**Kick-off: two-wheel self-balancing board**

Our customer is a sports-goods chain that sells ride-on toys under its own label. It wants a self-balancing board with two wheels side by side: the rider stands across it and steers with the feet alone. Plan for 100,000 a year.

**Riding**
- Riders from 20 to 100 kg. The footrests take 1,000 N, shared or all on one, and twice that over a kerb.
- Top speed 10 km/h, 36 V supply, 700 W nominal drive power.
- Short ramps of 15 degrees with the heaviest rider, and 12 km on the level from one charge.
- It must not drive unless someone stands on it. One control must cut the drive even if the software hangs.

**Size**
- At most 660 x 220 x 200 mm over everything, and 12 kg.
- Standing height at most 135 mm. At least 25 mm of ground clearance when level.
- It is carried in one hand, up stairs and onto buses.

**Surroundings**
- Damp paths and spray from its own wheels, but no immersion.
- The electrical system goes for UL 2272.
- It charges from the chain's existing 42 V, 2 A charger with a three-pin GX12 plug, within 3 hours.
- It needs front lights, a battery display and music from a phone.

**Service**
The chain's repair desks have hand tools only. They must be able to change a battery without taking off a wheel, and to change a wheel.

We mould, machine, paint and assemble in house and have an electronics line. Around us are foundries, press and sheet-metal shops, extruders, tube benders, rubber and foam converters, platers, motor winders and the usual dealers in standard parts.

**Design reasoning**

**What the ramp and the kerb ask for**

I start with the ramp. A 100 kg rider on a board that I budget at 10.5 kg weighs 1,084 N. At 15 degrees that pulls back with 281 N. On a wheel of 165 mm this is 23.1 N m, or 11.6 N m per wheel. At 10 km/h the wheel turns at 320 rpm.

For strength, the worst wheel load comes with all the weight on the outer edge of one footrest. With the wheels 527 mm apart and that edge at most 221 mm from the middle, the near wheel takes 1,000 x 484.5 / 527 = 919 N. Doubled for a kerb, that is about 1,840 N.

**Steering without a handlebar**

A rigid deck would be the simplest structure, but both feet then share one pitch angle. Steering would have to come from heel and toe forces, which differ five to one between a 20 kg child and a 100 kg adult. I let the board twist in the middle instead. Each half carries one foot, one motion sensor and one wheel, and each wheel keeps its own half under its foot. Turning the feet against each other steers.

**Where the drive goes**

A small fast motor with a gearbox beside each wheel would fill the space under the foot, and its backlash would sit inside the balancing loop. The battery needs that space. So the motor goes inside the wheel, with no gears.

A stator of 104 mm diameter and 25 mm length fits. At 15 N m its gap surface carries 15 / 0.052 = 288 N over 8,170 mm², or 35 kPa, which is fair for a short peak. I buy it wound for 0.65 N m/A and 0.3 ohm, rated 350 W and 10 N m. The ramp takes 11.6 / 0.65 = 17.8 A and leaves 95 W of heat in the copper, so it is a short-time load. At the rated 10 N m the board climbs 12.9 degrees.

The rim's radius is 61 mm, which leaves 21.5 mm of rubber. That is too shallow for a useful air tyre, so the tyre is solid, and the ride is hard.

**Stacking the height**

One pack of twenty cells, 135 x 95 x 60 mm, lies under one foot, and the controller lies under the other. Two half packs would balance the weight, but they need two protection boards and matched cells, and power would still cross the waist.

The stack from the ground up is 28 mm of clearance, 2.5 mm of cover, a bay of 74.5 mm and 13.5 mm from the frame's floor to the top of the tread. That makes 118.5 mm. Under the pack, a moulded cage with its ribs leaves about 8 mm for leads. The cage is flame-rated ABS, and foam above the pack takes up its tolerance.

**The load path**

The rider's weight goes from pad to plate, frame, axle and wheel. The shells carry none of it.

Each half has one A380 die-casting. A welded steel frame would need dozens of brackets for what the die gives at once: pivot boss, axle cradle, switch towers and screw bosses. The walls are 3.8 mm with 1.5 degrees of draft. A 4.6 mm girder on each side leads the bending round the open bay to the pivot. Only the fits, thrust faces, stop slot and threads are machined.

The pivot is a steel tube of 30 mm with a 24 mm bore. Someone landing on the middle with 2,000 N bends it with 1,000 x 263.5 mm = 264 N m. Over a section modulus of 1,547 mm³ that is 170 MPa, against 355 MPa for S355. The tube turns in greased bosses, three copper washers take the thrust, and a retaining ring holds each end. A 6 mm dowel in one flange runs in a curved slot of the other and stops the twist at 25 degrees each way. The battery lead's plug measures at most 17.6 mm across and passes the tube's sleeve, which is about 22 mm wide inside, so that lead can be finished beforehand.

The axle is 16 mm C45 with an 8.5 mm bore for the motor leads. At the end of its flat the lever to the tyre is 37 mm, and 1,840 x 37 / 326 mm³ gives 209 MPa, against a yield point of 305 MPa for normalised C45 of this size. The axle stands still, so this stress doesn't reverse, but it pulses, and the flat ends in a sharp corner on the stretched underside. That corner needs a radius, and the clamp plate that butts against it needs a chamfer to clear it. The axle's fatigue must be worked out before release. An 8 mm steel plate with four M8 screws presses the flat. At 12 N m each screw gives 12 / (0.2 x 0.008) = 7.5 kN. The casting's face stays 0.3 mm short of the plate, so all 30 kN go into the axle.

The wheel runs on a 6002 and a 6003 bearing. The turning outer rings are pressed in and the standing inner rings slide. A wave washer takes up the end float.

**Knowing that someone stands there**

A contact switch under the pad would meet damp and take the rider's weight. I hang the rubber tread in its rim by a 0.8 mm web, with a ribbed ABS plate below. After 1.5 mm the plate rests on the frame, so no switch carries the rider. Two stubs on the plate, 96 mm apart across the axle line, press silicone domes, and each dome's pin cuts a light barrier at half travel. The domes also close the frame's towers. I estimate that some 40 N work the switch. A 20 kg child puts about 98 N on each foot.

**Skins for 100,000 boards**

At this volume, moulds pay for every plastic piece. The shells are painted ABS, 2.5 mm thick with 1.5 degrees of draft at the seam. Screws enter from below in wells, so the deck shows none. The seam lies at axle height, and both sides draw straight. Only the controller's cover needs a slide, for the button and the charge socket in its rear flank.

The carry handle is split along the same seam. It grows from the battery half and passes the waist freely, with about 30 mm for the fingers there. Pads and tyres are moulded rubber, and the flat inlays are die-cut. A drip ledge on each frame laps the cover's end wall against spray, and each cover has a drain hole.

**Power, leads and the stop**

Twelve 75 V transistors sit on an aluminium plate that passes heat into the frame. The battery leads, the far motor's leads and the far sensor's lead run through the pivot tube. The button shuts down all six gate drivers without the controller.

There is no friction brake and no brake resistor. Braking charges the pack, so on a full pack the controller must warn and slow the rider. Slowing is braking too, and the rider can fall if a full pack can't take it, so before release a brake resistor must be added, sized for the heaviest rider going down a 15-degree ramp. At 10 km/h that is up to 281 N x 2.78 m/s = 780 W, so its room and cooling inside the closed covers must still be checked. The model still lacks this resistor.

**Building and opening it**

Each motor is built aside. The two frames are joined on the tube, then pads, top shells and domes go on, then the motors with their clamps. Controller, battery and cage follow from below, then the tilt boards and the bottom covers.

For a battery change, twelve cover screws and four cage screws come out, and the leads under the cage must swing aside on their slack. For a wheel, its cover, tilt bracket and clamp come off, the clamp with a hex key. The far wheel's leads run through the waist to the controller, so that wheel needs both covers off and its leads threaded again. I accept that to keep one controller.

**Check against the brief**

- Footrest load: met by calculation for the tube, and for the axle under a single kerb load. The axle's fatigue is open. Everything else in the load path is to be tested.
- Speed 10 km/h: met to within 0.5 %, since 320 rpm on 165 mm gives 9.95 km/h.
- 36 V and 700 W: met, with two stators rated 350 W.
- Ramp of 15 degrees: going up, met by calculation up to 5 km/h. Even at the empty pack's 27.5 V it draws 21 A there, of the 30 A peak. How long the motors and the pack stand it is to be tested. At full speed and 36 V only 12.5 N m per wheel are there, which leaves 0.9 N m for balancing, and a nearly empty pack gives less than the ramp needs, so the controller must slow the board. Going down on a full pack: not met until the brake resistor is in.
- Range 12 km: to be tested. The pack's 158 Wh allow 13 Wh/km.
- Size: met, 599 x 197 x 181 mm.
- Mass 12 kg: not shown yet. The 10.5 kg are a budget, so the pieces' masses must be added up, with the brake resistor, and a board is to be weighed.
- Standing height: met, 118.5 mm. Clearance: met, 28 mm when level. It shrinks as a half tilts.
- Rider detection from 20 kg: to be tested.
- Drive cut without software: the circuit provides it, to be tested. The button sits 61 mm above the ground, out of a standing rider's reach. But the gate drivers' 12 V supply is held on by the controller's pulses and drops out if the controller hangs, which is to be tested too. I must still ask the buyer whether a button out of reach will do; if not, a control within reach must be added.
- One-handed carrying: a handle is there. Its two ABS halves and their three screws are to be tested with the board's 103 N and a swing.
- Damp, spray and UL 2272: to be tested.
- Charging in 3 hours: 4.4 Ah at 2 A take 2.2 hours plus the taper, to be tested. The socket is a three-pin GX12 like the charger's plug, whose pin order the chain has yet to give.
- Lights, battery display and music: met, with lamps, indicator windows and a speaker.
- Service with hand tools: met for the wheels, but slow for the far one. No wheel comes off for a battery change, but whether the leads' slack lets the pack past them is to be tested.

design.py (build123d, millimetres) builds the pieces and their assembly, and ends with product, the parts list, where each made piece names the folder of its shop programs. Its other words: bodies: what moves as one, the first standing still; joins: how the copies of a body hold; joints: a tree, each at 0 in the pose drawn; holds_by: the pair that keeps a setting, or hand, or load; stops: copies that meet at the end of a range; rolls: how it runs on the floor; cables: drawn only; order: each copy with the way it comes from, and how far; show: about six seconds of the product at work; along: threaded on before the wire is fixed; bends: pressed aside as the other moves; carries: the load of its use; yearly: how many are made in a year; spec: the ratings, loads, sizes and flows of such a product; drives: what moves each axis; tools: tool points with their payload; balances: it walks, flies, swims or balances. Part 1 of 3:

FILE: design.py
"""Self-balancing board with 6.5 inch hub motors and a carry handle.

Each half is drawn along +x from the middle of the waist, with z up from the wheels' axis; the left half is the same turned half a turn about z.
The pieces of a wheel are drawn about z, outward from the middle of the tyre.
"""

import functools
import math

from build123d import *


def slope(degrees):
    return math.tan(math.radians(degrees))


def polar(radius, degrees, centre=(0, 0)):
    return centre[0] + radius * math.cos(math.radians(degrees)), centre[1] + radius * math.sin(math.radians(degrees))


def both(*points):
    """Each point, and its twin across the board's middle line."""
    return [(x, way * y) for x, y in points for way in (1, -1)]


# The board
TYRE_D, TYRE_W = 165, 44
AXIS = TYRE_D / 2
WHEEL_X = 263.5
TWIST = -8
SWING = 25  # the waist's travel each way from level
GAP = 1.2  # half the ring gap between the shells
WALL, DRAFT = 2.5, 1
DECK, DECK_END, DECK_EDGE, FENDER_FOOT = 34, 224, 8, 3.5  # its height and length; the radii at its edges and where the fender rises
CEILING = DECK - WALL

# Hull stations: x, half width, height of the ellipse that the deck cuts off, depth of the belly, fullness of the belly
HULL = [(0, 35.5, 38.5, 35, 2), (12, 37, 39, 35, 2), (25, 41, 40.5, 36, 2), (42, 49, 41.5, 39, 2.2), (64, 63, 44, 44, 2.7), (88, 77, 48, 50.5, 3.2),
        (112, 88, 51.5, 54, 3.2), (138, 94, 56, 54.5, 3.1), (168, 96.5, 60, 54.5, 2.9), (200, 96.5, 61, 54.5, 2.7), (236, 95, 63, 54.5, 2.6), (260, 93.5, 63, 54.5, 2.6)]
HULL_STEP, HULL_LAP = 10, 2  # between lofted sections; how far a loft runs on past the seam

# Fender: its section (x, radius), and its lower edge (x, z), which runs on as the end of the bottom cover
FENDER = [(225.5, 30), (226.5, 52), (228, 72), (231, 82), (236, 89), (243, 94), (252, 97.5), (262, 98.5), (273, 97), (282, 92.5), (288, 85.5), (291.5, 76), (293.5, 60), (295, 30)]
FENDER_LIP = 63
FENDER_EDGE = [(255, 0), (262, 10), (271, 20), (282, 27), (300, 31)]
COVER_EDGE = [(255, 0), (246, -17), (238.5, -33), (233, -45), (230.5, -60)]
STRIP_X, STRIP_W, STRIP_ARC, STRIP_T, STRIP_CORNER = 262.5, 31, 57, 2, 5  # the lens over the fender; its arc each way from the top
CHANNEL_W, CHANNEL_R, CHANNEL_ARC = 14, 93.5, 50  # for the LED tape under it
TAPE_W, TAPE_T, TAPE_ARC = 10, 1.8, 40
# The tape's plug passes a slot under the lens; its wires lie in a duct down the fender's inner wall, and silicone fills both
LEAD_Y, TAPE_SLOT, TAPE_SLOT_W = 66, (249, 258), 5.5
DUCT_X, DUCT_END, DUCT_W, DUCT_RIB, DUCT_DEEP = 228.6, 4.5, 3.4, 1.2, 3.7
PLAY = 0.2  # round lenses and inlays

# Deck: outlines run anticlockwise; two points are a line, more are a curve
PAD = [[(221, 71.5), (190, 71.5), (172, 67.5), (154, 55.5), (139, 38.5), (128, 19.5), (114, -3.5), (99, -22), (81, -40)],
       [(81, -40), (106, -53), (132, -63), (154, -67.5), (190, -70), (221, -70)], [(221, -70), (221, 71.5)]]
PAD_CORNER = 5
PAD_TOP, PAD_T, PAD_MOAT = 36, 3.5, 2.5
PAD_RIM, PAD_WEB_T, PAD_SKIRT = (1.5, 4), 0.8, 1.5  # the tread hangs in its rim by a thin web, which gives under some 40 N
WAVES = [[(86, -47), (112, -18), (128, 6), (143, 30), (161, 50), (183, 60), (220, 63)],
         [(99, -57), (128, -25), (146, 4), (161, 28), (181, 45), (199, 51), (220, 52)],
         [(112, -64), (141, -29), (159, 0), (174, 24), (190, 37), (220, 42)],
         [(126, -69), (154, -34), (172, -5), (186, 16), (201, 27), (220, 32)],
         [(143, -70), (170, -38), (185, -13), (199, 9), (220, 21)],
         [(158, -73), (183, -40), (199, -14), (220, 6)],
         [(174, -74), (197, -41), (220, -14)],
         [(190, -75), (205, -54), (220, -35)]]
WAVE_W, WAVE_DEEP, WAVE_STEP = 1.6, 1.3, 0.6
INLAY = [[(159, 70), (132, 60), (106, 41), (85, 16), (63, -7), (48, -14), (34, -16.5)], [(34, -16.5), (33.5, -18.5)], [(33.5, -18.5), (54, -25), (73, -34.5)],
         [(73, -34.5), (95, -15), (114, 8), (130, 34), (146, 56), (159.5, 68)], [(159.5, 68), (159, 70)]]
INLAY_T = 1
WINDOW_L, WINDOW_W, WINDOW_T, WINDOW_LEDGE = 42, 17, 1.2, 2.5

# Handle, on the right half: its outline at the seam, and its height above and below it
HANDLE = [[(97, 62), (87, 83)], [(87, 83), (60, 90.5), (20, 93), (-18, 92), (-40, 88)], [(-40, 88), (-47, 78), (-41, 67)],
          [(-41, 67), (-15, 66), (22, 65.5)], [(22, 65.5), (36, 61), (44, 50), (46, 38)], [(46, 38), (72, 38)], [(72, 38), (97, 62)]]
HANDLE_H, HANDLE_BEVEL = {1: 9.5, -1: 13}, 4.5
HANDLE_SCREWS, HANDLE_BOSS_END = [(-29, 78), (12, 79), (56, 77)], -4.5

# Screws of the shells
BOSS_END, BOSS_D, PILOT = -2, 7.5, 3.1
WELL_D, WELL_FLOOR = 8.6, 2.5
SHELL_SCREWS = [(66, 35, 20), (147, 81.5, 7), (202, 82, 7)]  # frame to top shell, on both sides: x, y, the boss's end
COVER_TO_SHELL, COVER_TO_FRAME, COVER_REAR = [(21, 28), (233, 86.5)], [(64, 50), (112, 76)], (174, 85)
END_WALL_X, END_WALL_TOP, AXLE_NOTCH = 228, -0.3, 17.5  # the cover's wall toward the wheel stands under the frame's drip ledge
DRAIN, DRAIN_D = (225, 0), 2.5

# Underside
MEDAL, MEDAL_R, LINE_W, LINE_DEEP = (141, 0), 16, 1.6, 0.6
SWIRL, SWIRLS, SWIRL_W = [(25, 27), (44, 23), (62, 12)], 12, 2.6  # the first arm round the ring: radius, angle
PANEL_SIDE, PANEL_END = 4.5, [(200, 86), (209, 66), (211, 30)]  # the panel line: its distance from the side, and its turn before the wheel
# On the steep flanks the panel line's upper edge is a square ledge: its side view (x, z)
PANEL_LEDGE = [(60, -18.5), (68, -20.5), (76, -23.5), (92, -25.5), (110, -26), (128, -25.5), (144, -24.5), (162, -23.5), (176, -21), (188, -23.5), (204, -32)]
LAMP_X, LAMP_Y, LAMP_TOP, LAMP_EAR, LAMP_PITCH = (183, 215), (62, 80), -28, 1.5, 43
LAMP_MIDDLE = sum(LAMP_X) / 2, sum(LAMP_Y) / 2
LAMP_SIZE, LAMP_HOLES, LAMP_LEAD = (LAMP_PITCH + 7.6, LAMP_Y[1] - LAMP_Y[0]), [(-LAMP_PITCH / 2, 0), (LAMP_PITCH / 2, 0)], -12
BUTTON_X, INLET_X, PANEL_Y, PANEL_Z, PANEL_POCKET, PANEL_THREAD = 132, 155, -85, -21, 20, 12  # M12 x 1 panel parts in the rear flank
PANEL_NUT = (15, 3)  # across flats, thick
SPEAKER_D, SPEAKER_Z, SPEAKER_PITCH, SPEAKER_EAR = 40, -49.5, 52, 7
SMALL_BOSS, SMALL_PILOT = 6, 2.3  # for screws of 2.9
GAUGE_X, GAUGE_Z, GAUGE_SIZE, GAUGE_HOLES = 31, 25.4, (32, 34), [(-11, 13), (11, -13)]  # the indicator boards
PCB_T = 1.6

# Frame
FRAME_X, FRAME_TOP, FRAME_INSET, FRAME_WALL, RIB_T, CAST_DRAFT = (51.5, 227), 29, 3.5, 3.8, 4.6, 1.5
FLOOR_TOP, FLOOR = 25.5, 22.5
LEDGE_X, LEDGE_Y, LEDGE_H = 230, 81, 3.5  # the drip ledge sheds the wheel's spray outside the cover's end wall
STOCK = 0.5
TUBE_D, TUBE_BORE, TUBE_HALF, PIVOT_PLAY = 30, 24, 62.5, 0.06
PIVOT_END, PIVOT_OD, FLANGE_D, FLANGE_END, NECK_RIB_Y, GUSSET_Y = 56, 39, 58, 12, 14, 27.5
WASHER_D, WASHER_T = 38, 2
CLIP_GROOVE, CLIP_T, END_PLAY = 28.6, 1.5, 0.2  # DIN 471, 30 x 1.5
PIN_D, PIN_L, PIN_R, PIN_DEEP, PIN_GRIP, SLOT_W, SLOT_DEEP = 6, 28, 23.5, 20, 0.02, 6.4, 8.5
CROSS_RIB_X, LEAD_HOLE, LEAD_HOLE_D = 173.5, (35, 33.5), 6  # the hole is open to the side, for a grommet that sits on its finished lead
# A girder on each side leads the bending from the pivot round the bay; it is deepest toward the waist, and rises between two values of x
GIRDER, GIRDER_DEEP, GIRDER_RISE = [(26, 18), (101, 73.3), (225, 73.3)], -13, (108, 128)
GIRDER_BOSS_END, SIDE_WALL = GIRDER_DEEP - 2, (134, 87.5)  # the side wall branches off at the girder's bend, and meets the hull's line here
AXLE_D, AXLE_FLAT, AXLE_END = 16, 6.5, 187
CLAMP_X, CLAMP_PITCH, CLAMP_SIZE, CLAMP_GAP = 204, (23, 28), (45, 53, 8), 0.3  # its screws are tightened to 12 N m, which gives 7.5 kN each
LOCK_WASHER = (8.1, 14.8, 2)  # DIN 127 B, pressed flat
FLAT_END = CLAMP_X + CLAMP_SIZE[0] / 2  # the wheel is set by pushing the end of the axle's flat against the clamp
CLAMP_SCREWS = both(*[(CLAMP_X + way * CLAMP_PITCH[0] / 2, CLAMP_PITCH[1] / 2) for way in (-1, 1)])
TOWER_X, TOWER_Y, TOWER_BORE, TOWER_OD, COLLAR_R = 202, 48, 25.5, 31.5, 19
TOWERS = both((TOWER_X, TOWER_Y))
COLLAR_ANGLES = (60, 180, 300)
COLLAR_SCREWS = [polar(COLLAR_R, a, tower) for tower in TOWERS for a in COLLAR_ANGLES]
BRACKET_SCREWS = both((188, 81), (216, 81))
CAGE_SCREWS = both((133, 77), (161, 77))
PLATE_SCREWS, PLATE_Z, RAIL_Y = both((86, 50), (160, 66)), 14.5, 47
TAP_DRILL = {3: 2.5, 4: 3.3, 8: 6.8}

# Foot switches
PEDAL_T, PEDAL_TRAVEL, PEDAL_INSET, PEDAL_GRID = 2, 1.5, PAD_MOAT + PAD_SKIRT + 0.3, 24
PEDAL_TOP = PAD_TOP - PAD_T
PEGS, PEG_D = [(118, -36), (142, 12), (166, 36), (166, -36), (206, 12), (206, -12)], 4
STUB_D, STUB_END, SLEEVE_D, SLEEVE_END = 11, 3, 26, 20
DOME_R, DOME_FLANGE, DOME_H, COLLAR_T, COLLAR_SEAT = 15.5, 1.5, 5.3, 3, 1.2
BRACKET_W, BRACKET_T, BRACKET_Z, BRACKET_LEG = 40, 2.2, -21.5, (74, 64)
TILT_Z, TILT_SIZE, TILT_HOLES = -27.5, (44, 114), both((-15, 31), (15, 31))
BEAM_Z, BEAM_SHADE = TILT_Z + 7.8, 0.3  # ITR9608: the beam's middle, and how far past it a tip begins to switch it
DOME_PIN = STUB_END - DOME_H - BEAM_Z + BEAM_SHADE - PEDAL_TRAVEL / 2  # its tip gets there at half of the travel

# Battery and main board
BATTERY = [(75, 36), (101, 56), (170, 67.5)]  # the standard 10S2P pack of 135 x 95 x 60: x and half width of its nose, the nose's root and its tail
BATTERY_H, BATTERY_EDGE, BATTERY_CHIN, FOAM_T, FOAM_SQUEEZED = 60, 10, 6, 3, 2
BATTERY_TOP = FLOOR - FOAM_SQUEEZED
BATTERY_LOW = BATTERY_TOP - BATTERY_H
FOAM = [(104, -48), (130, -57), (166, -57), (166, 55), (156, 55), (104, -22)]  # under the floor of the pad's pocket
CAGE_X, CAGE_FOOT_X, CAGE_T, CAGE_PLAY, CAGE_LIP = (118, 167), 128.5, 2.2, 0.3, 12
CAGE_FLOOR = [(70, 28), (100, 48), (175, 48)]
PIGTAIL = (36, -19)  # the pack's plug is taped to its nose: y of its outer end, z
HEAT_PLATE = [(77.5, 50), (104.5, 69.7), (166.5, 69.7)]
HEAT_PLATE_T, INSULATOR_T, STANDOFF_L = 3, 0.5, 10
MAIN_X, MAIN_Z = 122, PLATE_Z - STANDOFF_L  # the board's middle, and its solder side; its parts look down
MAIN = [(-44, 28), (-27, 53), (44, 53)]
MAIN_HOLES = both((-39, 22), (39, 22))
FET_PITCH, FET_Y, FET_REACH, FET_TAB, BUSH_T, BUSH_D = 12.4, 57.5, 16.66, 1.3, 1, 3.6  # TO-220
FETS = [(7 + (k - 2.5) * FET_PITCH, way * FET_Y) for way in (1, -1) for k in range(6)]
PHASE_PADS = [((a[0] + b[0]) / 2, math.copysign(48, a[1])) for a, b in zip(FETS[::2], FETS[1::2])]

# Sockets, in their boards' coordinates: ways, x, y, turn
XH_PITCH, XH_H, XT60_H, XT60_T, XT60_PITCH, BULLET_D, BULLET_H = 2.5, 9.8, 22, 8.2, 7.2, 3.5, 15  # JST XH, XT60 and bullets, with the plug in
POWER_SOCKET = (-30, 0)
MAIN_SOCKETS = {"near hall": (5, 39, 9.5, 90), "near link": (4, 39, -9.5, 90), "far hall": (5, -25, -20.5, 0), "far link": (4, -25, 20.5, 0),
                "button": (2, 0.8, 21, 0), "speaker": (3, 10.7, 21, 0), "inlet": (6, 25.6, 21, 0)}  # each lead from the cover fits one socket only
TILT_SOCKETS = {"link": (4, -17, 0, 90), "gauge": (3, -17, -17, 90), "lamp": (2, -17, 17, 90), "tape": (2, 17, -17, 90)}

# Tyre and hub
TYRE_CROWN, TYRE_SHOULDER = 31, 8  # radii of its section
TREAD_COUNT, TREAD_W, TREAD_DEEP, SIPE_END = 40, 1.8, 1.3, 17.5
RIM_R, RIM_FLANGE_R, RIM_FLANGE_T, FACE_R, FACE_FOOT_R, FACE_Z, FACE_T = 61, 68, 2.5, 53, 60, 36, 4
STAR_R, STAR_CORE, STAR_DEEP, ARMS = 48, 18, 1.5, 6

# Inside the hub motor
LUG_R, LUG_D, LUGS = 62.5, 8.4, 6
RING_OD, RING_ID, RING_Z = 115, 110, (-10.5, 16.5)
MAGNETS, MAGNET_T, MAGNET_ARC = 30, 2.5, 10.8
SLOTS, STACK_D, STACK_BORE, STACK_Z, YOKE_R, SHOE_R, TOOTH_W, SLOT_MOUTH = 27, 104, 56, (-9.5, 15.5), 33, 49.5, 4.6, 2.2
COIL_HEAD, HALL_ANGLES, HALL_R, HALL_BOARD_R, HALL_LEAD_R = 5, (-40, 0, 40), 51, (37, 52.6), 41
HALL_SPACER_T = 2  # the lead's joints are clipped to 1
HALL_Z = STACK_Z[0] - COIL_HEAD - HALL_SPACER_T
OUTER_BEARING, OUTER_BEARING_Z = (15, 20.4, 32, 9), 21.5  # 6002: bore, inner ring, outside, width
INNER_BEARING, INNER_BEARING_Z = (17, 22.8, 35, 10), -29.5  # 6003
BEARING_GRIP, JOURNAL_PLAY, SEAT_GRIP, STACK_GRIP, TYRE_GRIP = 0.02, 0.01, 0.02, 0.08, 1  # on the diameter; the turning outer rings are pressed (N7), the standing inner rings slide (g6)
SUPPORT_RING, WAVE_GAP = (15, 21, 1), 0.5  # DIN 988
WAVE_WASHER = (15.2, 20.4, 0.3, 0.8)  # bore, outside, thickness, free height; it takes up the end float with 35 N
AXLE_SHOULDER = OUTER_BEARING_Z - WAVE_GAP - SUPPORT_RING[2]
AXLE_BORE, AXLE_COLLAR, AXLE_SEAT, AXLE_SEAT_Z, AXLE_WINDOW = 8.5, 21, 18, -3.5, (-12, 12, 7)  # window for the leads: z, length, width
KEY, KEY_Z, KEYSEAT_W, KEYSEAT_DEEP = (6, 6, 14), 8, 5.98, 3.5  # DIN 6885 A
COVER_T, COVER_R, COVER_BOSS_Z = 4, 68.5, -31


# ---- Shapes that several pieces use

def station(x):
    """The hull's half width, height, depth and fullness at x, on curves that pass through the stations and never overshoot them."""
    rates = [[(v - u) / (b[0] - a[0]) for u, v in zip(a[1:], b[1:])] for a, b in zip(HULL, HULL[1:])]
    leans = [rates[0], *([2 * p * q / (p + q) if p * q > 0 else 0 for p, q in zip(a, b)] for a, b in zip(rates, rates[1:])), rates[-1]]
    k = min(max(sum(row[0] <= x for row in HULL) - 1, 0), len(HULL) - 2)
    step = HULL[k + 1][0] - HULL[k][0]
    t = (x - HULL[k][0]) / step
    return [(1 + 2 * t) * (1 - t) ** 2 * a + t * (1 - t) ** 2 * step * p + t * t * (3 - 2 * t) * b + t * t * (t - 1) * step * q
            for a, b, p, q in zip(HULL[k][1:], HULL[k + 1][1:], leans[k], leans[k + 1])]


def hull_section(x, side, inset, skirt):
    """The hull's outline across x, above (1) or below (-1) the seam; it leans in from the seam for draft."""
    here, ahead = station(x), station(x + 1)
    half, high = (here[k] - inset * math.hypot(1, ahead[k] - here[k]) for k in (0, 1 if side > 0 else 2))
    high, power, lean = high + HULL_LAP, 2 if side > 0 else here[3], slope(1.5 * DRAFT)
    points = []
    for k in range(13):
        c, s = polar(1, 15 * k)
        reach = (abs(c) ** power + abs(s) ** power) ** (-1 / power)
        points.append(Vector(x, (half - lean * high * reach * s) * reach * c, side * (high * reach * s - HULL_LAP)))
    ways = [Vector(0, -lean, way * side) * high * math.pi / 12 for way in (1, -1)]
    foot = [points[-1], *(p - Vector(0, 0, side * skirt) for p in (points[-1], points[0]) if skirt), points[0]]
    return Wire([Edge.make_spline(points, ways, parameters=list(range(13)), scale=False), *map(Edge.make_line, foot, foot[1:])])


@functools.cache
def hull(side, inset=0, skirt=0):
    """The solid half hull, or what lies `inset` inside it; a skirt carries it straight on past the seam."""
    past = 1 if inset else 0
    return Solid.make_loft([hull_section(x - past, side, inset, skirt) for x in range(HULL[0][0], HULL[-1][0] + 1, HULL_STEP)])


def beside(points, by, closed=False):
    """The points moved `by` to the left of the line through them."""
    out = []
    for k, p in enumerate(map(Vector, points)):
        ways = [(Vector(points[(i + 1) % len(points)]) - Vector(points[i])).normalized() for i in (k - 1, k) if closed or 0 <= i < len(points) - 1]
        mean = (ways[0] + ways[-1]).normalized()
        q = p + Vector(-mean.Y, mean.X) * by / mean.dot(ways[0])
        out.append((q.X, q.Y))
    return out


def outline(runs, inset=0, z=0, corner=0):
    """A closed wire of lines and curves at height z, drawn in by `inset`; its corners are rounded over the length `corner`."""
    points, edges = beside([p for run in runs for p in run[:-1]], inset, closed=True), []
    points = [Vector(*p, z) for p in points + points[:1]]
    for run in runs:
        own, points = points[:len(run)], points[len(run) - 1:]
        edges.append(Edge.make_line(*own) if len(run) == 2 else Edge.make_spline(own))
    if corner:
        edges = [e.trim(corner / e.length, 1 - corner / e.length) for e in edges]
        edges = [e for a, b in zip(edges, edges[1:] + edges[:1]) for e in (a, Edge.make_spline([a @ 1, b @ 0], [a % 1, b % 0]))]
    return Wire(edges)


def slab(runs, *levels):
    """A solid through an outline at levels (z, inset)."""
    return Solid.make_loft([outline(runs, inset, z) for z, inset in levels], ruled=True)


def pad_slab(*levels):
    """The same through the pad's outline, whose corners are round."""
    return Solid.make_loft([outline(PAD, inset, z, max(PAD_CORNER - inset, 1.5)) for z, inset in levels], ruled=True)


def between(one, other):
    """The outline of the band between two curves."""
    return [one, [one[-1], other[-1]], other[::-1], [other[0], one[0]]]


def sides(points):
    """The outline that joins the points by straight lines."""
    return [[a, b] for a, b in zip(points, points[1:] + points[:1])]


def stripe(points, width):
    return between(beside(points, -width / 2), beside(points, width / 2))


def box(x, y, z, mode=Mode.ADD):
    """Adds a block between the pairs x, y and z."""
    with Locations([tuple(sum(pair) / 2 for pair in (x, y, z))]):
        Box(*(abs(b - a) for a, b in (x, y, z)), mode=mode)


def posts(points, d, tip, root, draft=DRAFT, mode=Mode.ADD):
    """Adds round bosses, or cuts cored holes: d across at the height `tip`, and widening toward `root`."""
    wide = d / 2 + abs(root - tip) * slope(draft)
    with Locations([(x, y, (tip + root) / 2) for x, y in points]):
        Cone(*((d / 2, wide) if tip < root else (wide, d / 2)), abs(root - tip), mode=mode)


def holes(points, d, z0, z1, mode=Mode.SUBTRACT):
    """Cuts straight holes from z0 to z1, or adds their pins to a tool."""
    with Locations([(x, y, (z0 + z1) / 2) for x, y in points]):
        Cylinder(d / 2, abs(z1 - z0), mode=mode)


def trim(*corners):
    """Cuts a side view (x, z) right across the board."""
    with BuildSketch(Plane.XZ) as view:
        Polygon(*corners, align=None)
    extrude(view.sketch, amount=TYRE_D, both=True, mode=Mode.SUBTRACT)


def rib(a, b, thick, tip, root, draft=DRAFT):
    """A rib from a to b, so thick at the height `tip`, and widening toward `root`."""
    runs = stripe([a, b], thick)
    return slab(runs, (tip, 0), (root, -abs(root - tip) * slope(draft)))


def tapered(x, y, corner, tip, root, draft=DRAFT):
    """A block with round corners between the pairs x and y at the height `tip`, widening toward `root`."""
    with BuildPart() as block:
        for z, more in ((tip, 0), (root, abs(root - tip) * slope(draft))):
            with BuildSketch(Plane(origin=(sum(x) / 2, sum(y) / 2, z))):
                RectangleRounded(abs(x[1] - x[0]) + 2 * more, abs(y[1] - y[0]) + 2 * more, corner + more)
        loft(ruled=True)
    return block.part


def turned(profile, axis=Axis.Z, mode=Mode.ADD):
    """Adds a closed profile revolved: (radius, z) about z, or (x, radius) about x. A third number rounds its corner."""
    with BuildSketch(Plane.XZ) as section:
        Polygon(*[corner[:2] for corner in profile], align=None)
        for u, v, radius in (corner for corner in profile if len(corner) == 3):
            fillet(section.vertices().sort_by_distance((u, v, 0))[0], radius)
    revolve(section.sketch, axis, mode=mode)


def fender(inset=0):
    """The fender's body, revolved all round."""
    curve = beside(FENDER, -inset)
    with BuildPart() as ring:
        with BuildSketch(Plane.XY.rotated((-90, 0, 0))):
            with BuildLine():
                Spline(curve)
                Polyline(curve[-1], (curve[-1][0], 0), (curve[0][0], 0), curve[0])
            make_face()
        revolve(axis=Axis.X)
    return ring.part


def fender_band(width, arc, floor, corner=0, flare=2):
    """A band over the fender, outward from the radius `floor`, so wide at the crown, and `arc` degrees each way from the top."""
    crown = max(r for x, r in FENDER)
    with BuildPart() as band:
        with BuildSketch(Plane.XY.rotated((90 - arc, 0, 0))):
            Polygon(*[(STRIP_X + way * (width / 2 + (r - crown) * slope(flare)), r) for way, r in ((-1, floor), (1, floor), (1, crown + 3), (-1, crown + 3))], align=None)
        revolve(axis=Axis.X, revolution_arc=2 * arc)
        if corner:
            fillet([e for e in band.edges().filter_by(GeomType.LINE) if abs((e % 0).X) < 0.5], corner)
    return band.part


def beyond(edge, side):
    """What the shell on that side leaves out: the other side of the seam, and what lies past its edge at the wheel."""
    far, high = 2 * WHEEL_X, 2 * TYRE_D
    with BuildPart() as rest:
        with BuildSketch(Plane.XZ):
            with BuildLine():
                Spline(edge)
                Polyline(edge[-1], (far, edge[-1][1]), (far, -side * high), (-far, -side * high), (-far, 0), edge[0])
            make_face()
        extrude(amount=high, both=True)
    return rest.part


def waist_gap(side):
    """The ring gap, which opens a little away from the seam for draft."""
    return rib((-GAP, -55), (-GAP, 55), 4 * GAP, 0, side * 45, 0.7 * DRAFT)


def handle(side, inset=0):
    """Half the handle's body; with an inset, what lies that far inside it."""
    high = HANDLE_H[side]
    return slab(HANDLE, (-side, inset - 0.2), (side * (high - HANDLE_BEVEL - inset / 3), inset + 1), (side * (high - inset), inset / 2 + HANDLE_BEVEL + 1))


def mirrored(half):
    """An anticlockwise outline from its half at +y, which runs toward +x."""
    return [(x, -y) for x, y in half] + half[::-1]


def bridge(inner, thick, x):
    """A strap between the pair x: `inner` is its upper face (y, z), from the foot at +y to the middle."""
    line = inner + [(-y, z) for y, z in inner[::-1]]
    with BuildPart() as strap:
        with BuildSketch(Plane.YZ.offset(x[0])):
            Polygon(*line, *beside(line, thick)[::-1], align=None)
        extrude(amount=x[1] - x[0], dir=(1, 0, 0))
    return strap.part


def drafted(x, tip, root):
    """A long bar across the board that gives a strap's two edges their draft."""
    return rib((sum(x) / 2, -TYRE_D), (sum(x) / 2, TYRE_D), x[1] - x[0] - 2 * abs(root - tip) * slope(DRAFT), tip, root)


# ---- Shells, lenses and pads

def top_body(grip, inset=0):
    """Deck, fender and handle as one solid, or what lies `inset` inside them."""
    with BuildPart() as body:
        add(hull(1, inset))
        split(bisect_by=Plane.XY.offset(DECK - inset), keep=Keep.BOTTOM)
        if not inset:
            fillet(body.faces().sort_by(Axis.Z)[-1].edges().filter_by(lambda e: e.length > DECK_END), DECK_EDGE)
        add(fender(inset))
        if not inset:
            fillet([e for e in body.edges() if DECK_END < e.center().X < FENDER_EDGE[0][0] and 0 < e.center().Z < DECK + 0.1 and e.bounding_box().max.Z < DECK + 0.1], FENDER_FOOT)
        if grip:
            add(handle(1, inset))
    return body.part


def window(inset, low, high):
    """The waist window's outline, which runs out into the ring gap."""
    return tapered((-WINDOW_L, WINDOW_L - inset), (inset - WINDOW_W / 2, WINDOW_W / 2 - inset), WINDOW_W / 2 - inset - 0.5, low, high)


def window_hole():
    # The indicator's LEDs shine through it
    half = WINDOW_W / 2 - WINDOW_LEDGE
    return tapered((GAUGE_X - 13, WINDOW_L - WINDOW_LEDGE), (-half, half), half - 0.5, CEILING - 0.5, DECK)


def headroom(x, y):
    """The height of the top shell's inside over a pilot hole."""
    half, high = (size - WALL for size in station(x)[:2])
    return min(CEILING - 0.5, high * math.sqrt(1 - ((abs(y) + PILOT / 2) / half) ** 2))


def lead_duct():
    """Two ribs down the fender's inner wall, which run on as a channel to the frame's ledge."""
    top = CHANNEL_R - 20
    with BuildPart() as duct:
        add(rib((DUCT_X, LEAD_Y), (TAPE_SLOT[0] - 1, LEAD_Y), DUCT_W + 2 * DUCT_RIB, DUCT_END, top, DRAFT / 2))
        add(fender(WALL + DUCT_DEEP), mode=Mode.SUBTRACT)
        add(rib((DUCT_X - 1, LEAD_Y), (STRIP_X, LEAD_Y), DUCT_W, DUCT_END, top, -DRAFT / 2) & fender(WALL + 0.2), mode=Mode.SUBTRACT)
    return duct.part


def top_shell(grip):
    gauge_bosses = [(GAUGE_X + x, y) for x, y in GAUGE_HOLES]
    with BuildPart() as room:
        add(top_body(grip, WALL))
        # The wall follows the lens's rebate and the tape's channel
        add(fender_band(STRIP_W + 4.4, STRIP_ARC + 1.5, FENDER_LIP, flare=6) - fender(STRIP_T + 2.2), mode=Mode.SUBTRACT)
        add(fender_band(CHANNEL_W + 4.4, CHANNEL_ARC + 1.5, CHANNEL_R - 2.2, flare=6), mode=Mode.SUBTRACT)
        add(lead_duct(), mode=Mode.SUBTRACT)
        for x, y, end in SHELL_SCREWS:
            posts(both((x, y)), BOSS_D, end, DECK, mode=Mode.SUBTRACT)
        posts(gauge_bosses, 4.6, GAUGE_Z + PCB_T, DECK, mode=Mode.SUBTRACT)
    with BuildPart() as pillars:
        posts(both(*COVER_TO_SHELL), BOSS_D, BOSS_END, DECK, DRAFT / 2)
        add(hull(1, WALL / 2, 10), mode=Mode.INTERSECT)
    with BuildPart() as shell:
        add(top_body(grip))
        add([room.part, beyond(FENDER_EDGE, 1), waist_gap(1)], mode=Mode.SUBTRACT)
        turned([(WHEEL_X, 0), (2 * WHEEL_X, 0), (2 * WHEEL_X, FENDER_LIP), (WHEEL_X, FENDER_LIP)], Axis.X, Mode.SUBTRACT)
        add(pillars.part)
        # Fender lens, LED tape and its lead
        add(fender_band(STRIP_W, STRIP_ARC, FENDER_LIP, STRIP_CORNER) - fender(STRIP_T), mode=Mode.SUBTRACT)
        add(fender_band(CHANNEL_W, CHANNEL_ARC, CHANNEL_R), mode=Mode.SUBTRACT)
        add(tapered(TAPE_SLOT, (LEAD_Y - TAPE_SLOT_W / 2, LEAD_Y + TAPE_SLOT_W / 2), 1, FENDER_LIP - 5, CHANNEL_R, DRAFT / 2), mode=Mode.SUBTRACT)
        # Pad, inlay and window
        add([pad_slab((CEILING - 0.5, 0), (DECK + 0.5, -0.1)), slab(INLAY, (DECK - INLAY_T, 0), (DECK + 0.5, -0.05)),
             window(0, DECK - WINDOW_T, DECK + 0.5), window_hole()], mode=Mode.SUBTRACT)
        # Pilot holes
        for x, y, end in SHELL_SCREWS + [(*at, BOSS_END) for at in COVER_TO_SHELL]:
            posts(both((x, y)), PILOT - 0.25, headroom(x, y), end - 1, DRAFT / 2, Mode.SUBTRACT)
        holes(gauge_bosses, 1.7, GAUGE_Z, DECK - 1.4)
        if grip:
            posts(HANDLE_SCREWS, BOSS_D, HANDLE_BOSS_END, HANDLE_H[1] - 1)
            posts(HANDLE_SCREWS, PILOT - 0.1, HANDLE_H[1] - WALL, HANDLE_BOSS_END - 1, DRAFT / 2, Mode.SUBTRACT)
    return shell.part


def make_top_shell_left():
    return top_shell(False)


def make_top_shell_right():
    return top_shell(True)


def rear_screw(front):
    """`front` is the side of the lamp, 1 or -1 in y."""
    return [(COVER_REAR[0], -front * COVER_REAR[1])]


def cover_wells(grip):
    """A bottom cover's screws: their places, and the height at which their bosses end."""
    return [(both(*COVER_TO_SHELL) + rear_screw(-1 if grip else 1), BOSS_END), (both(*COVER_TO_FRAME), GIRDER_BOSS_END)] + [(HANDLE_SCREWS, HANDLE_BOSS_END)] * grip


def lamp_ears(front):
    return [(LAMP_MIDDLE[0] + way * LAMP_PITCH / 2, front * LAMP_MIDDLE[1]) for way in (-1, 1)]


def lamp_room(front, inset):
    return tapered((LAMP_X[0] + inset, LAMP_X[1] - inset), (front * (LAMP_Y[0] + inset), front * (LAMP_Y[1] - inset)), 6 - inset, LAMP_TOP - 22, LAMP_TOP)


def belly_lines():
    """The ring, swirls and panel line that are sunk in the underside."""
    swirls = [stripe([polar(r, angle + 360 * k / SWIRLS, MEDAL) for r, angle in SWIRL], SWIRL_W) for k in range(SWIRLS)]
    border = stripe(mirrored([(x, station(x)[0] - PANEL_SIDE) for x in range(64, 185, 24)] + PANEL_END), LINE_W)
    with BuildPart() as lines:
        add(slab(border, (-60, 0), (-14, 0)))
        with BuildSketch(Plane.XZ):
            with BuildLine():
                Spline(PANEL_LEDGE)
                Polyline(PANEL_LEDGE[-1], (PANEL_LEDGE[-1][0], 0), (PANEL_LEDGE[0][0], 0), PANEL_LEDGE[0])
            make_face()
        extrude(amount=TYRE_D, both=True, mode=Mode.SUBTRACT)
        add([slab(swirl, (-60, 0), (-14, 0)) for swirl in swirls])
        with BuildSketch(Plane(origin=(*MEDAL, -60))):
            Circle(MEDAL_R + LINE_W / 2)
            Circle(MEDAL_R - LINE_W / 2, mode=Mode.SUBTRACT)
        extrude(amount=30)
        add(hull(-1, LINE_DEEP), mode=Mode.SUBTRACT)
    return lines.part


def bottom_body(grip, inset=0):
    with BuildPart() as body:
        add(hull(-1, inset))
        if grip:
            add(handle(-1, inset))
    return body.part


def panel(x):
    """The floor of a pocket in the rear flank: z points into the cover, and rises by the draft of the wall behind it."""
    return Location((x, PANEL_Y, PANEL_Z), (DRAFT - 90, 0, 0))


def panel_bosses():
    """The walls behind the two pockets; they run down to the belly."""
    r = PANEL_POCKET / 2 + WALL
    with BuildPart() as bosses:
        with BuildSketch(*[Plane(panel(x)).offset(WALL) for x in (BUTTON_X, INLET_X)]):
            Circle(r)
            Polygon((r, 0), (r + 1, 2 * r), (-r - 1, 2 * r), (-r, 0), align=None)
        extrude(amount=-PANEL_POCKET)
    return bosses.part


def panel_pockets():
    """The pockets for button and inlet with their holes, which a slide forms."""
    r, deep, hole = PANEL_POCKET / 2, PANEL_POCKET, PANEL_THREAD / 2 + 0.15
    with BuildPart() as pocket:
        turned([(0, -deep), (r + deep * slope(3 * DRAFT), -deep), (r, 0), (hole + 0.1, 0), (hole, WALL), (0, WALL)])
    return [panel(x) * pocket.part for x in (BUTTON_X, INLET_X)]


def bottom_cover(grip):
    """The right cover has the handle and hides the battery; the left one has button, inlet and speaker."""
    front, low = -1 if grip else 1, -60
    speaker_ears = [(MEDAL[0], way * SPEAKER_PITCH / 2) for way in (1, -1)]
    with BuildPart() as room:
        add(bottom_body(grip, WALL))
        for wells, end in cover_wells(grip):
            posts(wells, WELL_D + 4, end + 1.5, low, mode=Mode.SUBTRACT)
        posts(lamp_ears(front), SMALL_BOSS, LAMP_TOP - LAMP_EAR, low, mode=Mode.SUBTRACT)
        with BuildPart(mode=Mode.SUBTRACT):  # wall toward the wheel, with notches for the axle and the fender's lead
            add(rib((END_WALL_X, -100), (END_WALL_X, 100), 1.5, END_WALL_TOP, low, DRAFT / 2))
            add([rib((END_WALL_X - 3, y), (END_WALL_X + 3, y), wide, deep, 1, 3) for y, wide, deep in ((0, AXLE_NOTCH, -AXLE_NOTCH / 2), (LEAD_Y, DUCT_W, -6))], mode=Mode.SUBTRACT)
        if not grip:
            add(panel_bosses(), mode=Mode.SUBTRACT)
            posts(speaker_ears, SMALL_BOSS, SPEAKER_Z + SPEAKER_EAR, low, mode=Mode.SUBTRACT)
            with BuildPart(mode=Mode.SUBTRACT):
                posts([MEDAL], SPEAKER_D, SPEAKER_Z, low)
                posts([MEDAL], SPEAKER_D - 3.6, low, SPEAKER_Z, mode=Mode.SUBTRACT)
    with BuildPart() as cover:
        add(bottom_body(grip))
        add(belly_lines(), mode=Mode.SUBTRACT)
        add([room.part, beyond(COVER_EDGE, -1), waist_gap(-1)], mode=Mode.SUBTRACT)
        # Screw wells, each with a socket that finds its boss
        for wells, end in cover_wells(grip):
            posts(wells, WELL_D, end - WELL_FLOOR, low, mode=Mode.SUBTRACT)
            posts(wells, BOSS_D + 0.6, end, end + 2, 10, Mode.SUBTRACT)
            holes(wells, 4.5, end - WELL_FLOOR, end)
        holes([DRAIN], DRAIN_D, low, low + 10)
        add(lamp_room(front, 0), mode=Mode.SUBTRACT)
        posts(lamp_ears(front), SMALL_PILOT - 0.1, LAMP_TOP - 9, LAMP_TOP, DRAFT / 2, Mode.SUBTRACT)
        if not grip:
            add(panel_pockets(), mode=Mode.SUBTRACT)
            posts(speaker_ears, SMALL_PILOT - 0.1, SPEAKER_Z - 1.5, SPEAKER_Z + SPEAKER_EAR, DRAFT / 2, Mode.SUBTRACT)
            holes([MEDAL] + [polar(6 * ring, 60 * k / ring, MEDAL) for ring in (1, 2) for k in range(6 * ring)], 3, low, SPEAKER_Z + 2)
    return cover.part


def make_bottom_cover_left():
    return bottom_cover(False)


def make_bottom_cover_right():
    return bottom_cover(True)


def make_fender_lens():
    with BuildPart() as lens:
        add(fender_band(STRIP_W - 2 * PLAY, STRIP_ARC - 0.1, FENDER_LIP, STRIP_CORNER))
        add(fender(), mode=Mode.INTERSECT)
        add(fender(STRIP_T), mode=Mode.SUBTRACT)
    return lens.part


def make_waist_window():
    with BuildPart() as pane:
        add(window(PLAY, DECK - WINDOW_T, DECK))
        box((-2 * WINDOW_L, GAP + 0.4), (-WINDOW_W, WINDOW_W), (0, 2 * DECK), Mode.SUBTRACT)
    return pane.part


def lamp_lens(front):
    """A clear tray flush with the underside; the lamp board closes it."""
    with BuildPart() as lens:
        add(lamp_room(front, PLAY))
        add(hull(-1), mode=Mode.INTERSECT)
        with BuildSketch(Plane(origin=(LAMP_MIDDLE[0], front * LAMP_MIDDLE[1], LAMP_TOP))):
            SlotCenterToCenter(LAMP_PITCH, SMALL_BOSS + 1)
        extrude(amount=-LAMP_EAR)
        add(lamp_room(front, PLAY + 1.6) & hull(-1, 2), mode=Mode.SUBTRACT)
        holes(lamp_ears(front), 3.2, LAMP_TOP - LAMP_EAR, LAMP_TOP)
    return lens.part


def make_lamp_lens_left():
    return lamp_lens(1)


def make_lamp_lens_right():
    return lamp_lens(-1)


def make_foot_pad():
    web = CEILING - PAD_WEB_T
    with BuildPart() as waves:
        add([slab(stripe(wave, WAVE_W), (PAD_TOP - WAVE_DEEP, 0), (PAD_TOP, 0)) for wave in WAVES])
        add([slab(between(a, b), (PAD_TOP - WAVE_STEP, 0), (PAD_TOP, 0)) for a, b in zip(WAVES[1::2], WAVES[::2])])
    with BuildPart() as pad:
        add(pad_slab((CEILING, PAD_MOAT), (PAD_TOP, PAD_MOAT + 0.2)))
        add(pad_slab((FRAME_TOP, -PAD_RIM[1]), (CEILING, -PAD_RIM[1])))  # the rim that the shell traps
        add(pad_slab((FRAME_TOP, -PAD_RIM[0]), (web, -PAD_RIM[0])), mode=Mode.SUBTRACT)  # room for the web to sink
        add([pad_slab((web, PAD_MOAT + PAD_SKIRT), (PEDAL_TOP, PAD_MOAT + PAD_SKIRT)), waves.part], mode=Mode.SUBTRACT)
        posts(PEGS, PEG_D, PEDAL_TOP - PEDAL_T, PEDAL_TOP, 0.1)  # barbed pegs for the plate
        posts(PEGS, PEG_D - 1, PEDAL_TOP - PEDAL_T - 2, PEDAL_TOP - PEDAL_T, 28)
    return pad.part


def make_deck_inlay():
    with BuildPart() as inlay:
        with BuildSketch():
            make_face(outline(INLAY, PLAY).edges())
        extrude(amount=INLAY_T, dir=(0, 0, 1))
    return inlay.part


# ---- Frame and waist

@functools.cache
def frame_body(depth):
    """The tray, which follows the top shell and then the girders to the waist: 0 is its outside, 1 its room."""
    wall, lean = depth * FRAME_WALL, slope(CAST_DRAFT)
    start, bend, end = beside(GIRDER[:2] + [SIDE_WALL], (0.5 - depth) * RIB_T)
    first, last = ((x, v + (x - u) * (bend[1] - v) / (bend[0] - u)) for x, (u, v) in ((FRAME_X[0] + wall, start), (FRAME_X[1] - wall, end)))
    with BuildPart() as tray:
        add(hull(1, FRAME_INSET + wall, 40))
        add(slab(sides(mirrored([first, bend, last])), *[(z, z * lean) for z in (-30, FRAME_TOP - depth * RIB_T)]), mode=Mode.INTERSECT)
    return tray.part


def girder(way):
    """A girder's outline at the seam, on the side `way`."""
    line = [(x, way * y) for x, y in GIRDER]
    return sides(beside(line, -RIB_T / 2) + beside(line, RIB_T / 2)[::-1])


def frame_holes(left):
    """The tapped holes in the underside: thread, places, height of the mouth, depth of the thread."""
    return [(4, rear_screw(1 if left else -1) + BRACKET_SCREWS + CAGE_SCREWS * (not left), BOSS_END, 9.5),
            (4, both(*COVER_TO_FRAME), GIRDER_BOSS_END, 9.5),
            (4, PLATE_SCREWS * left, PLATE_Z, 8.5),
            (3, COLLAR_SCREWS, BOSS_END, 6.5),
            (8, CLAMP_SCREWS, CLAMP_GAP - AXLE_FLAT, 19)]


def arc_slot(middle, sweep, width):
    """A curved slot on the stop pin's circle, `sweep` degrees each way from `middle`."""
    with BuildSketch(Plane.YZ) as slot:
        with BuildLine():
            path = CenterArc((0, 0), PIN_R, middle - sweep, 2 * sweep)
        SlotArc(path, width)
    return slot.sketch


def frame_neck(left):
    """Pivot boss and flange, with the ribs and the web that tie them to the tray."""
    face, wall = WASHER_T / 2 - STOCK, FRAME_X[0] + FRAME_WALL / 2
    with BuildPart() as crests:  # low under the indicator board, then up to the tray
        for way in (1, -1):
            add(rib((FLANGE_END - 3, way * NECK_RIB_Y), (wall, way * NECK_RIB_Y), 3.8, FRAME_TOP, 0, DRAFT))
            add(slab(girder(way), (0, 0), (FRAME_TOP, FRAME_TOP * slope(CAST_DRAFT))))
        add(rib((GAUGE_X, 0), (wall, 0), 3.4, FRAME_TOP, TUBE_D / 2, CAST_DRAFT))
        trim((0, PIVOT_OD / 2 + 1), (wall - 12, PIVOT_OD / 2 + 1), (wall, FRAME_TOP - 0.5), (wall, -1), (WHEEL_X, -1), (WHEEL_X, DECK), (0, DECK))
        add(hull(1, FRAME_INSET + 0.5), mode=Mode.INTERSECT)
    with BuildPart() as neck:
        turned([(face, 0), (face, FLANGE_D / 2), (FLANGE_END - 1, FLANGE_D / 2), (FLANGE_END, PIVOT_OD / 2), (wall, PIVOT_OD / 2), (wall, 0)], Axis.X)
        add([crests.part] + [rib((FLANGE_END - 3, y), (wall, y), 3.4, -PIVOT_OD / 2, 0, DRAFT) for y in (NECK_RIB_Y, -NECK_RIB_Y)])
        edge = [(x, station(x)[0] - FRAME_INSET - 1) for x in (FLANGE_END + 2, 28, 42, 54)] + [(COVER_TO_FRAME[0][0], COVER_TO_FRAME[0][1] + 3)]
        edge[0] = (FLANGE_END - 3, FLANGE_D / 2 - 1)
        add(slab(sides(mirrored(edge)), (0, 0), (FRAME_WALL, 0.1)) - frame_body(0.5))
        holes(both(COVER_TO_SHELL[0]), BOSS_D + 1.5, 0, FRAME_WALL)
        holes([LEAD_HOLE], LEAD_HOLE_D, 0, FRAME_WALL)
        add(rib(LEAD_HOLE, (LEAD_HOLE[0], LEAD_HOLE[1] + 12), LEAD_HOLE_D - 0.8, 0, FRAME_WALL, 3), mode=Mode.SUBTRACT)
        # Bulkhead under the seam, and the pad for the washer with its stock
        add(rib((wall, -38), (wall, 38), 3.2, GIRDER_DEEP, 1, DRAFT))
        add(rib((PIVOT_END - 1.2, -WASHER_D / 2), (PIVOT_END - 1.2, WASHER_D / 2), 2.8, -PIVOT_OD / 2 - 0.5, FRAME_TOP - 2, DRAFT / 2))
        if left:
            add(tapered((FLANGE_END - 4, PIN_DEEP + 6), (-5, 5), 2, -PIN_R - 5, -PIVOT_OD / 2 + 2, 3))
    return neck.part

@functools.cache
def frame_casting(left):
    """A frame half as it leaves the die. The left one carries the main board and the stop pin, the right one the battery and the slot."""
    roof, block = FRAME_TOP - 1.5, CLAMP_GAP - AXLE_FLAT
    with BuildPart() as inside:
        add(pad_slab((FLOOR, 0), (roof, -0.3)))
        add(rib((CROSS_RIB_X, -100), (CROSS_RIB_X, 100), 3.6, 0, roof, DRAFT))
        with BuildPart():  # gussets behind the bulkhead
            add([rib((FRAME_X[0] + 1, y), (BATTERY[0][0] - 2, y), 3, GIRDER_DEEP, roof, DRAFT) for y in (GUSSET_Y, -GUSSET_Y)])
            trim((PIVOT_END, GIRDER_DEEP), (BATTERY[0][0], GIRDER_DEEP), (BATTERY[0][0], FLOOR - 4))
        # The girders' straight runs, tied to the side walls
        bend, side = GIRDER[1]
        for way in (1, -1):
            add(slab(stripe([(bend + 1, way * side), (GIRDER[2][0], way * side)], RIB_T), (0, 0), (roof, -roof * slope(DRAFT))))
            add([rib((u, way * side), (u, way * (v - 2)), WELL_D + 3.4, end - WELL_FLOOR, roof) for u, v, end in SHELL_SCREWS[1:]])
            add([rib((u, way * side), (u, way * 100), 2.6, 4, roof) for u, v in CAGE_SCREWS[::2] + BRACKET_SCREWS[::2]])
        add([rib((u, v), (u, math.copysign(side, v)), 4.5, 0, roof) for u, v in COLLAR_SCREWS if abs(v) > TOWER_Y + 1])
        posts(both(COVER_TO_FRAME[1]), BOSS_D - 2 * GIRDER_BOSS_END * slope(DRAFT), 0, roof, DRAFT)
        # Axle cradle, switch towers, wells and bosses
        add(tapered((AXLE_END, FRAME_X[1] - 1.5), (-11, 11), 1.5, block, roof, DRAFT))
        for way, (x, y) in zip((1, -1), CLAMP_SCREWS):  # braces from the cradle to the cross rib and the towers
            add([rib((x, y), (CROSS_RIB_X, y), 3.4, 0, roof), rib((x, y), (x + 5, way * (TOWER_Y - TOWER_BORE / 2)), 3.4, 0, roof),
                 rib((CROSS_RIB_X, way * TOWER_Y), (TOWER_X - COLLAR_R, way * TOWER_Y), 3, 0, roof)])
        posts(CLAMP_SCREWS, 13.5, block, roof, DRAFT)
        posts(TOWERS, TOWER_OD, BOSS_END, roof, CAST_DRAFT)
        posts(COLLAR_SCREWS, 6.5, BOSS_END, roof, DRAFT)
        # Webs tie the bosses to the towers and the end wall
        add([rib(polar(TOWER_OD / 2 - 2, a, tower), polar(COLLAR_R, a, tower), 6, BOSS_END, roof) for tower in TOWERS for a in COLLAR_ANGLES])
        add([rib((x, y), (FRAME_X[1], y), 10, 0, roof) for x, y in CLAMP_SCREWS[2:]])
        for x, y, end in SHELL_SCREWS:
            posts(both((x, y)), WELL_D + 5.6, end - WELL_FLOOR, roof, DRAFT)
        add([rib((x, y), polar(12, math.copysign(125, y), (x, y)), 7, SHELL_SCREWS[0][2] - 1.5, roof) for x, y in both(SHELL_SCREWS[0][:2])])
        posts(frame_holes(left)[0][1], BOSS_D, BOSS_END, roof, DRAFT)
        add([rib((x, y), (x, 1.2 * y), 5, 0, roof) for x, y in rear_screw(1 if left else -1)])
        if left:  # bosses for the heat plate, and rails that take its heat
            posts(PLATE_SCREWS, BOSS_D, PLATE_Z, roof, DRAFT)
            add([rib((x, y), (x, math.copysign(side, y)), 5, PLATE_Z, roof) for x, y in PLATE_SCREWS[2:]])
            add([rib((PLATE_SCREWS[0][0] + 9, y), (CROSS_RIB_X - 7, y), 3, PLATE_Z, roof, CAST_DRAFT) for y in (RAIL_Y, -RAIL_Y)])
        add(frame_body(0.5), mode=Mode.INTERSECT)
    with BuildPart() as keels:  # side walls and girders below the seam
        add([slab(stripe(line, RIB_T), (0, 0), (GIRDER_DEEP, -GIRDER_DEEP * slope(DRAFT))) for line in zip(both(GIRDER[1]), both(SIDE_WALL))])
        trim((bend - 4, GIRDER_DEEP), (WHEEL_X, GIRDER_DEEP), (WHEEL_X, 0), (SIDE_WALL[0] - 3, 0), (bend - 4, GIRDER_DEEP + 3))
        add([slab(girder(way), (0, 0), (GIRDER_DEEP, -GIRDER_DEEP * slope(DRAFT))) for way in (1, -1)])
        trim((GIRDER_RISE[0], GIRDER_DEEP), (WHEEL_X, GIRDER_DEEP), (WHEEL_X, BOSS_END), (GIRDER_RISE[1], BOSS_END))
        posts(both(*COVER_TO_FRAME), BOSS_D, GIRDER_BOSS_END, 0, DRAFT)
    with BuildPart() as frame:
        add(frame_body(0))
        split(bisect_by=Plane.XY)
        add(frame_body(1), mode=Mode.SUBTRACT)
        add([inside.part, keels.part, frame_neck(left)])
        # The drip ledge, which arches over the axle
        ledge, hood = (tapered((FRAME_X[1] - 2.5, LEDGE_X - high * slope(DRAFT)), (-LEDGE_Y, LEDGE_Y), 1, high, 0) for high in (LEDGE_H, AXLE_D))
        add([ledge, hood & Solid.make_cylinder(AXLE_D / 2 + 2.2, WHEEL_X, Plane.YZ)])
        with BuildPart(mode=Mode.SUBTRACT):  # cored from above
            add([pad_slab((FLOOR_TOP, WALL + 0.3), (FRAME_TOP + 0.5, WALL)), *core_outs(left)])
            posts(TOWERS, TOWER_BORE, BOSS_END, FLOOR_TOP, CAST_DRAFT)
            for x, y, end in SHELL_SCREWS:
                posts(both((x, y)), WELL_D, end, FRAME_TOP + 1, 2)
                holes(both((x, y)), 4.5, end - WELL_FLOOR, end, Mode.ADD)
        with BuildPart(mode=Mode.SUBTRACT):  # cored from below
            add(cradle(AXLE_D / 2 - STOCK, 3))
            for thread, places, mouth, deep in frame_holes(left):
                if places and thread > 3:
                    end = FLOOR_TOP - 2 if thread == 8 else mouth + min(deep, 7)
                    posts(places, TAP_DRILL[thread] - 0.4 - 2 * (end - mouth) * slope(DRAFT), end, mouth)
        with BuildPart(mode=Mode.SUBTRACT):  # cored by the slide
            turned([(0, 0), (0, TUBE_D / 2 - 0.3), (PIVOT_END + 2, TUBE_D / 2 - 0.9), (PIVOT_END + 2, 0)], Axis.X)
            for middle, sweep in [(a, 22) for a in (-18, 54, 126, 198)] + [(243, 2), (297, 2)] * left:
                extrude(arc_slot(middle, sweep, SLOT_W), amount=SLOT_DEEP, dir=(1, 0, 0), taper=3)
            if left:
                with Locations(Location((PIN_DEEP / 2, 0, -PIN_R), (0, 90, 0))):
                    Cone(PIN_D / 2 - 0.4, PIN_D / 2 - 1, PIN_DEEP)
            else:
                extrude(arc_slot(270, SWING - 0.5, SLOT_W - 2 * STOCK), amount=SLOT_DEEP, dir=(1, 0, 0), taper=2)
    return frame.part


def core_outs(left, more=0):
    """Pockets that thin the cradle, and the girders where bosses join them."""
    pockets = [(x, 0, 7.2, 6.8, AXLE_D / 2 + 2.5) for x in (AXLE_END + 9.5, AXLE_END + 27)]
    pockets += [(x - 1, y, 3, 1.7, 2) for x, y in both(COVER_TO_FRAME[1])] + [(x, y - math.copysign(1, y), 1.8, 1.8, 12) for x, y in CAGE_SCREWS * (not left)]
    return [tapered((x - u - more, x + u + more), (y - v - more, y + v + more), 1.5, floor - more, FRAME_TOP + 0.5, CAST_DRAFT) for x, y, u, v, floor in pockets]


def cradle(radius, flare=0):
    """The axle's round side lies in this groove."""
    with BuildPart() as groove:
        with BuildSketch(Plane.YZ.offset(AXLE_END - 1.5)):
            with BuildLine():
                ThreePointArc((radius, 0), (0, radius), (-radius, 0))
                Polyline((-radius, 0), (-radius - radius * slope(flare), -radius), (radius + radius * slope(flare), -radius), (radius, 0))
            make_face()
        extrude(amount=LEDGE_X - AXLE_END + 3, dir=(1, 0, 0))
    return groove.part


def frame(left):
    """The casting, bored for the tube, faced for the washers, drilled and tapped."""
    face, bore = WASHER_T / 2, TUBE_D / 2
    with BuildPart() as part:
        add(frame_casting(left))
        with BuildPart(mode=Mode.SUBTRACT):  # from the waist
            turned([(0, 0), (0, WASHER_D / 2 + 0.5), (face, WASHER_D / 2 + 0.5), (face, bore + 0.5), (face + 0.5, bore), (PIVOT_END + 2, bore), (PIVOT_END + 2, 0)], Axis.X)
            if left:
                with Locations(Location(((PIN_DEEP + 1.5) / 2, 0, -PIN_R), (0, 90, 0))):
                    Cylinder((PIN_D - PIN_GRIP) / 2, PIN_DEEP + 1.5)
            else:
                extrude(arc_slot(270, SWING - 0.5, SLOT_W), amount=SLOT_DEEP, dir=(1, 0, 0))
        with BuildPart(mode=Mode.SUBTRACT):  # from below
            box((PIVOT_END, PIVOT_END + 3), (-WASHER_D / 2 - 2, WASHER_D / 2 + 2), (-PIVOT_OD, WASHER_D / 2 + 1))
            add(cradle(AXLE_D / 2))
            for thread, places, mouth, deep in frame_holes(left):
                if places:
                    holes(places, thread, mouth, mouth + deep, Mode.ADD)
                    holes(places, TAP_DRILL[thread], mouth, mouth + deep + thread * 0.55, Mode.ADD)
    return part.part


def make_frame_left():
    return frame(True)


def make_frame_right():
    return frame(False)


def make_pivot_tube():
    r, bore, groove = (TUBE_D - PIVOT_PLAY) / 2, TUBE_BORE / 2, PIVOT_END + WASHER_T + END_PLAY
    half = [(r, groove), (CLIP_GROOVE / 2, groove), (CLIP_GROOVE / 2, groove + CLIP_T + 0.1), (r, groove + CLIP_T + 0.1), (r, TUBE_HALF - 0.8), (r - 0.8, TUBE_HALF), (bore + 1, TUBE_HALF), (bore, TUBE_HALF - 1)]
    with BuildPart() as tube:
        turned(half + [(x, -z) for x, z in half[::-1]])
    return tube.part


def make_thrust_washer():
    with BuildPart() as washer:
        with BuildSketch():
            Circle(WASHER_D / 2)
            Circle(TUBE_D / 2 + 0.15, mode=Mode.SUBTRACT)
        extrude(amount=WASHER_T)
    return washer.part


def make_axle_clamp():
    with BuildPart() as clamp:
        with BuildSketch():
            RectangleRounded(*CLAMP_SIZE[:2], 5)
            with GridLocations(*CLAMP_PITCH, 2, 2):
                Circle(4.5, mode=Mode.SUBTRACT)
        extrude(amount=CLAMP_SIZE[2])
    return clamp.part


# ---- Foot switches and carriers

def make_pad_plate():
    under, rib_end = PEDAL_TOP - PEDAL_T, FLOOR_TOP + PEDAL_TRAVEL
    with BuildPart() as ribs:
        add([rib((x, -80), (x, 80), 1.3, rib_end, under) for x in range(106, 200, PEDAL_GRID)])
        add([rib((80, y), (225, y), 1.3, rib_end, under) for y in range(-TOWER_Y, TOWER_Y + 1, PEDAL_GRID)])
        add(pad_slab((rib_end, PEDAL_INSET + 0.7), (under, PEDAL_INSET + 0.7)), mode=Mode.INTERSECT)
    with BuildPart() as plate:
        add(pad_slab((rib_end, PEDAL_INSET + 0.1), (PEDAL_TOP, PEDAL_INSET)))
        add(pad_slab((rib_end, PEDAL_INSET + 1.4), (under, PEDAL_INSET + 1.5)), mode=Mode.SUBTRACT)
        add(ribs.part)
        posts(TOWERS, SLEEVE_D, SLEEVE_END, under)
        posts(TOWERS, SLEEVE_D - 3.2, under, SLEEVE_END, mode=Mode.SUBTRACT)
        posts(TOWERS, STUB_D, STUB_END, under)
        posts(TOWERS, STUB_D - 3.6, STUB_END + 2, PEDAL_TOP, mode=Mode.SUBTRACT)
        holes(PEGS, PEG_D, under, PEDAL_TOP)
    return plate.part


def make_trigger_dome():
    """A silicone spring, drawn free: the stub presses it by 0.3 at rest. Its pin cuts the light barrier when the pad is down."""
    with BuildPart() as dome:
        turned([(0, DOME_H), (6, DOME_H), (6, DOME_H - 0.8), (12.3, 0), (DOME_R, 0), (DOME_R, -DOME_FLANGE), (11.5, -DOME_FLANGE), (11.5, -0.8), (5.5, DOME_H - 2),
                (5, DOME_H - 3), (2.7, DOME_H - 3), (1.8, 8 - DOME_PIN), (1.7, -DOME_PIN), (0, -DOME_PIN)])
    return dome.part


def make_dome_collar():
    with BuildPart() as collar:
        with BuildSketch():
            Circle(DOME_R + 2.3)
            with Locations([polar(COLLAR_R, a) for a in COLLAR_ANGLES]):
                Circle(3.7)
                Circle(1.7, mode=Mode.SUBTRACT)
            Circle(11, mode=Mode.SUBTRACT)
        extrude(amount=-COLLAR_T)
        holes([(0, 0)], 2 * DOME_R + 0.6, -COLLAR_SEAT, 0)
    return collar.part


def driver_notches(screw):
    """Notches in a strap's feet, through which a pair of shell screws comes out."""
    return [tapered((x - WELL_D / 2, x + WELL_D / 2), (y - math.copysign(WELL_D / 2, y), 2 * y), 4, BOSS_END, BOSS_END - 3) for x, y in both(screw[:2])]


def bracket_line():
    return [(BRACKET_SCREWS[0][1] + 5, BOSS_END), (BRACKET_LEG[0], BOSS_END), (BRACKET_LEG[1], BRACKET_Z)]
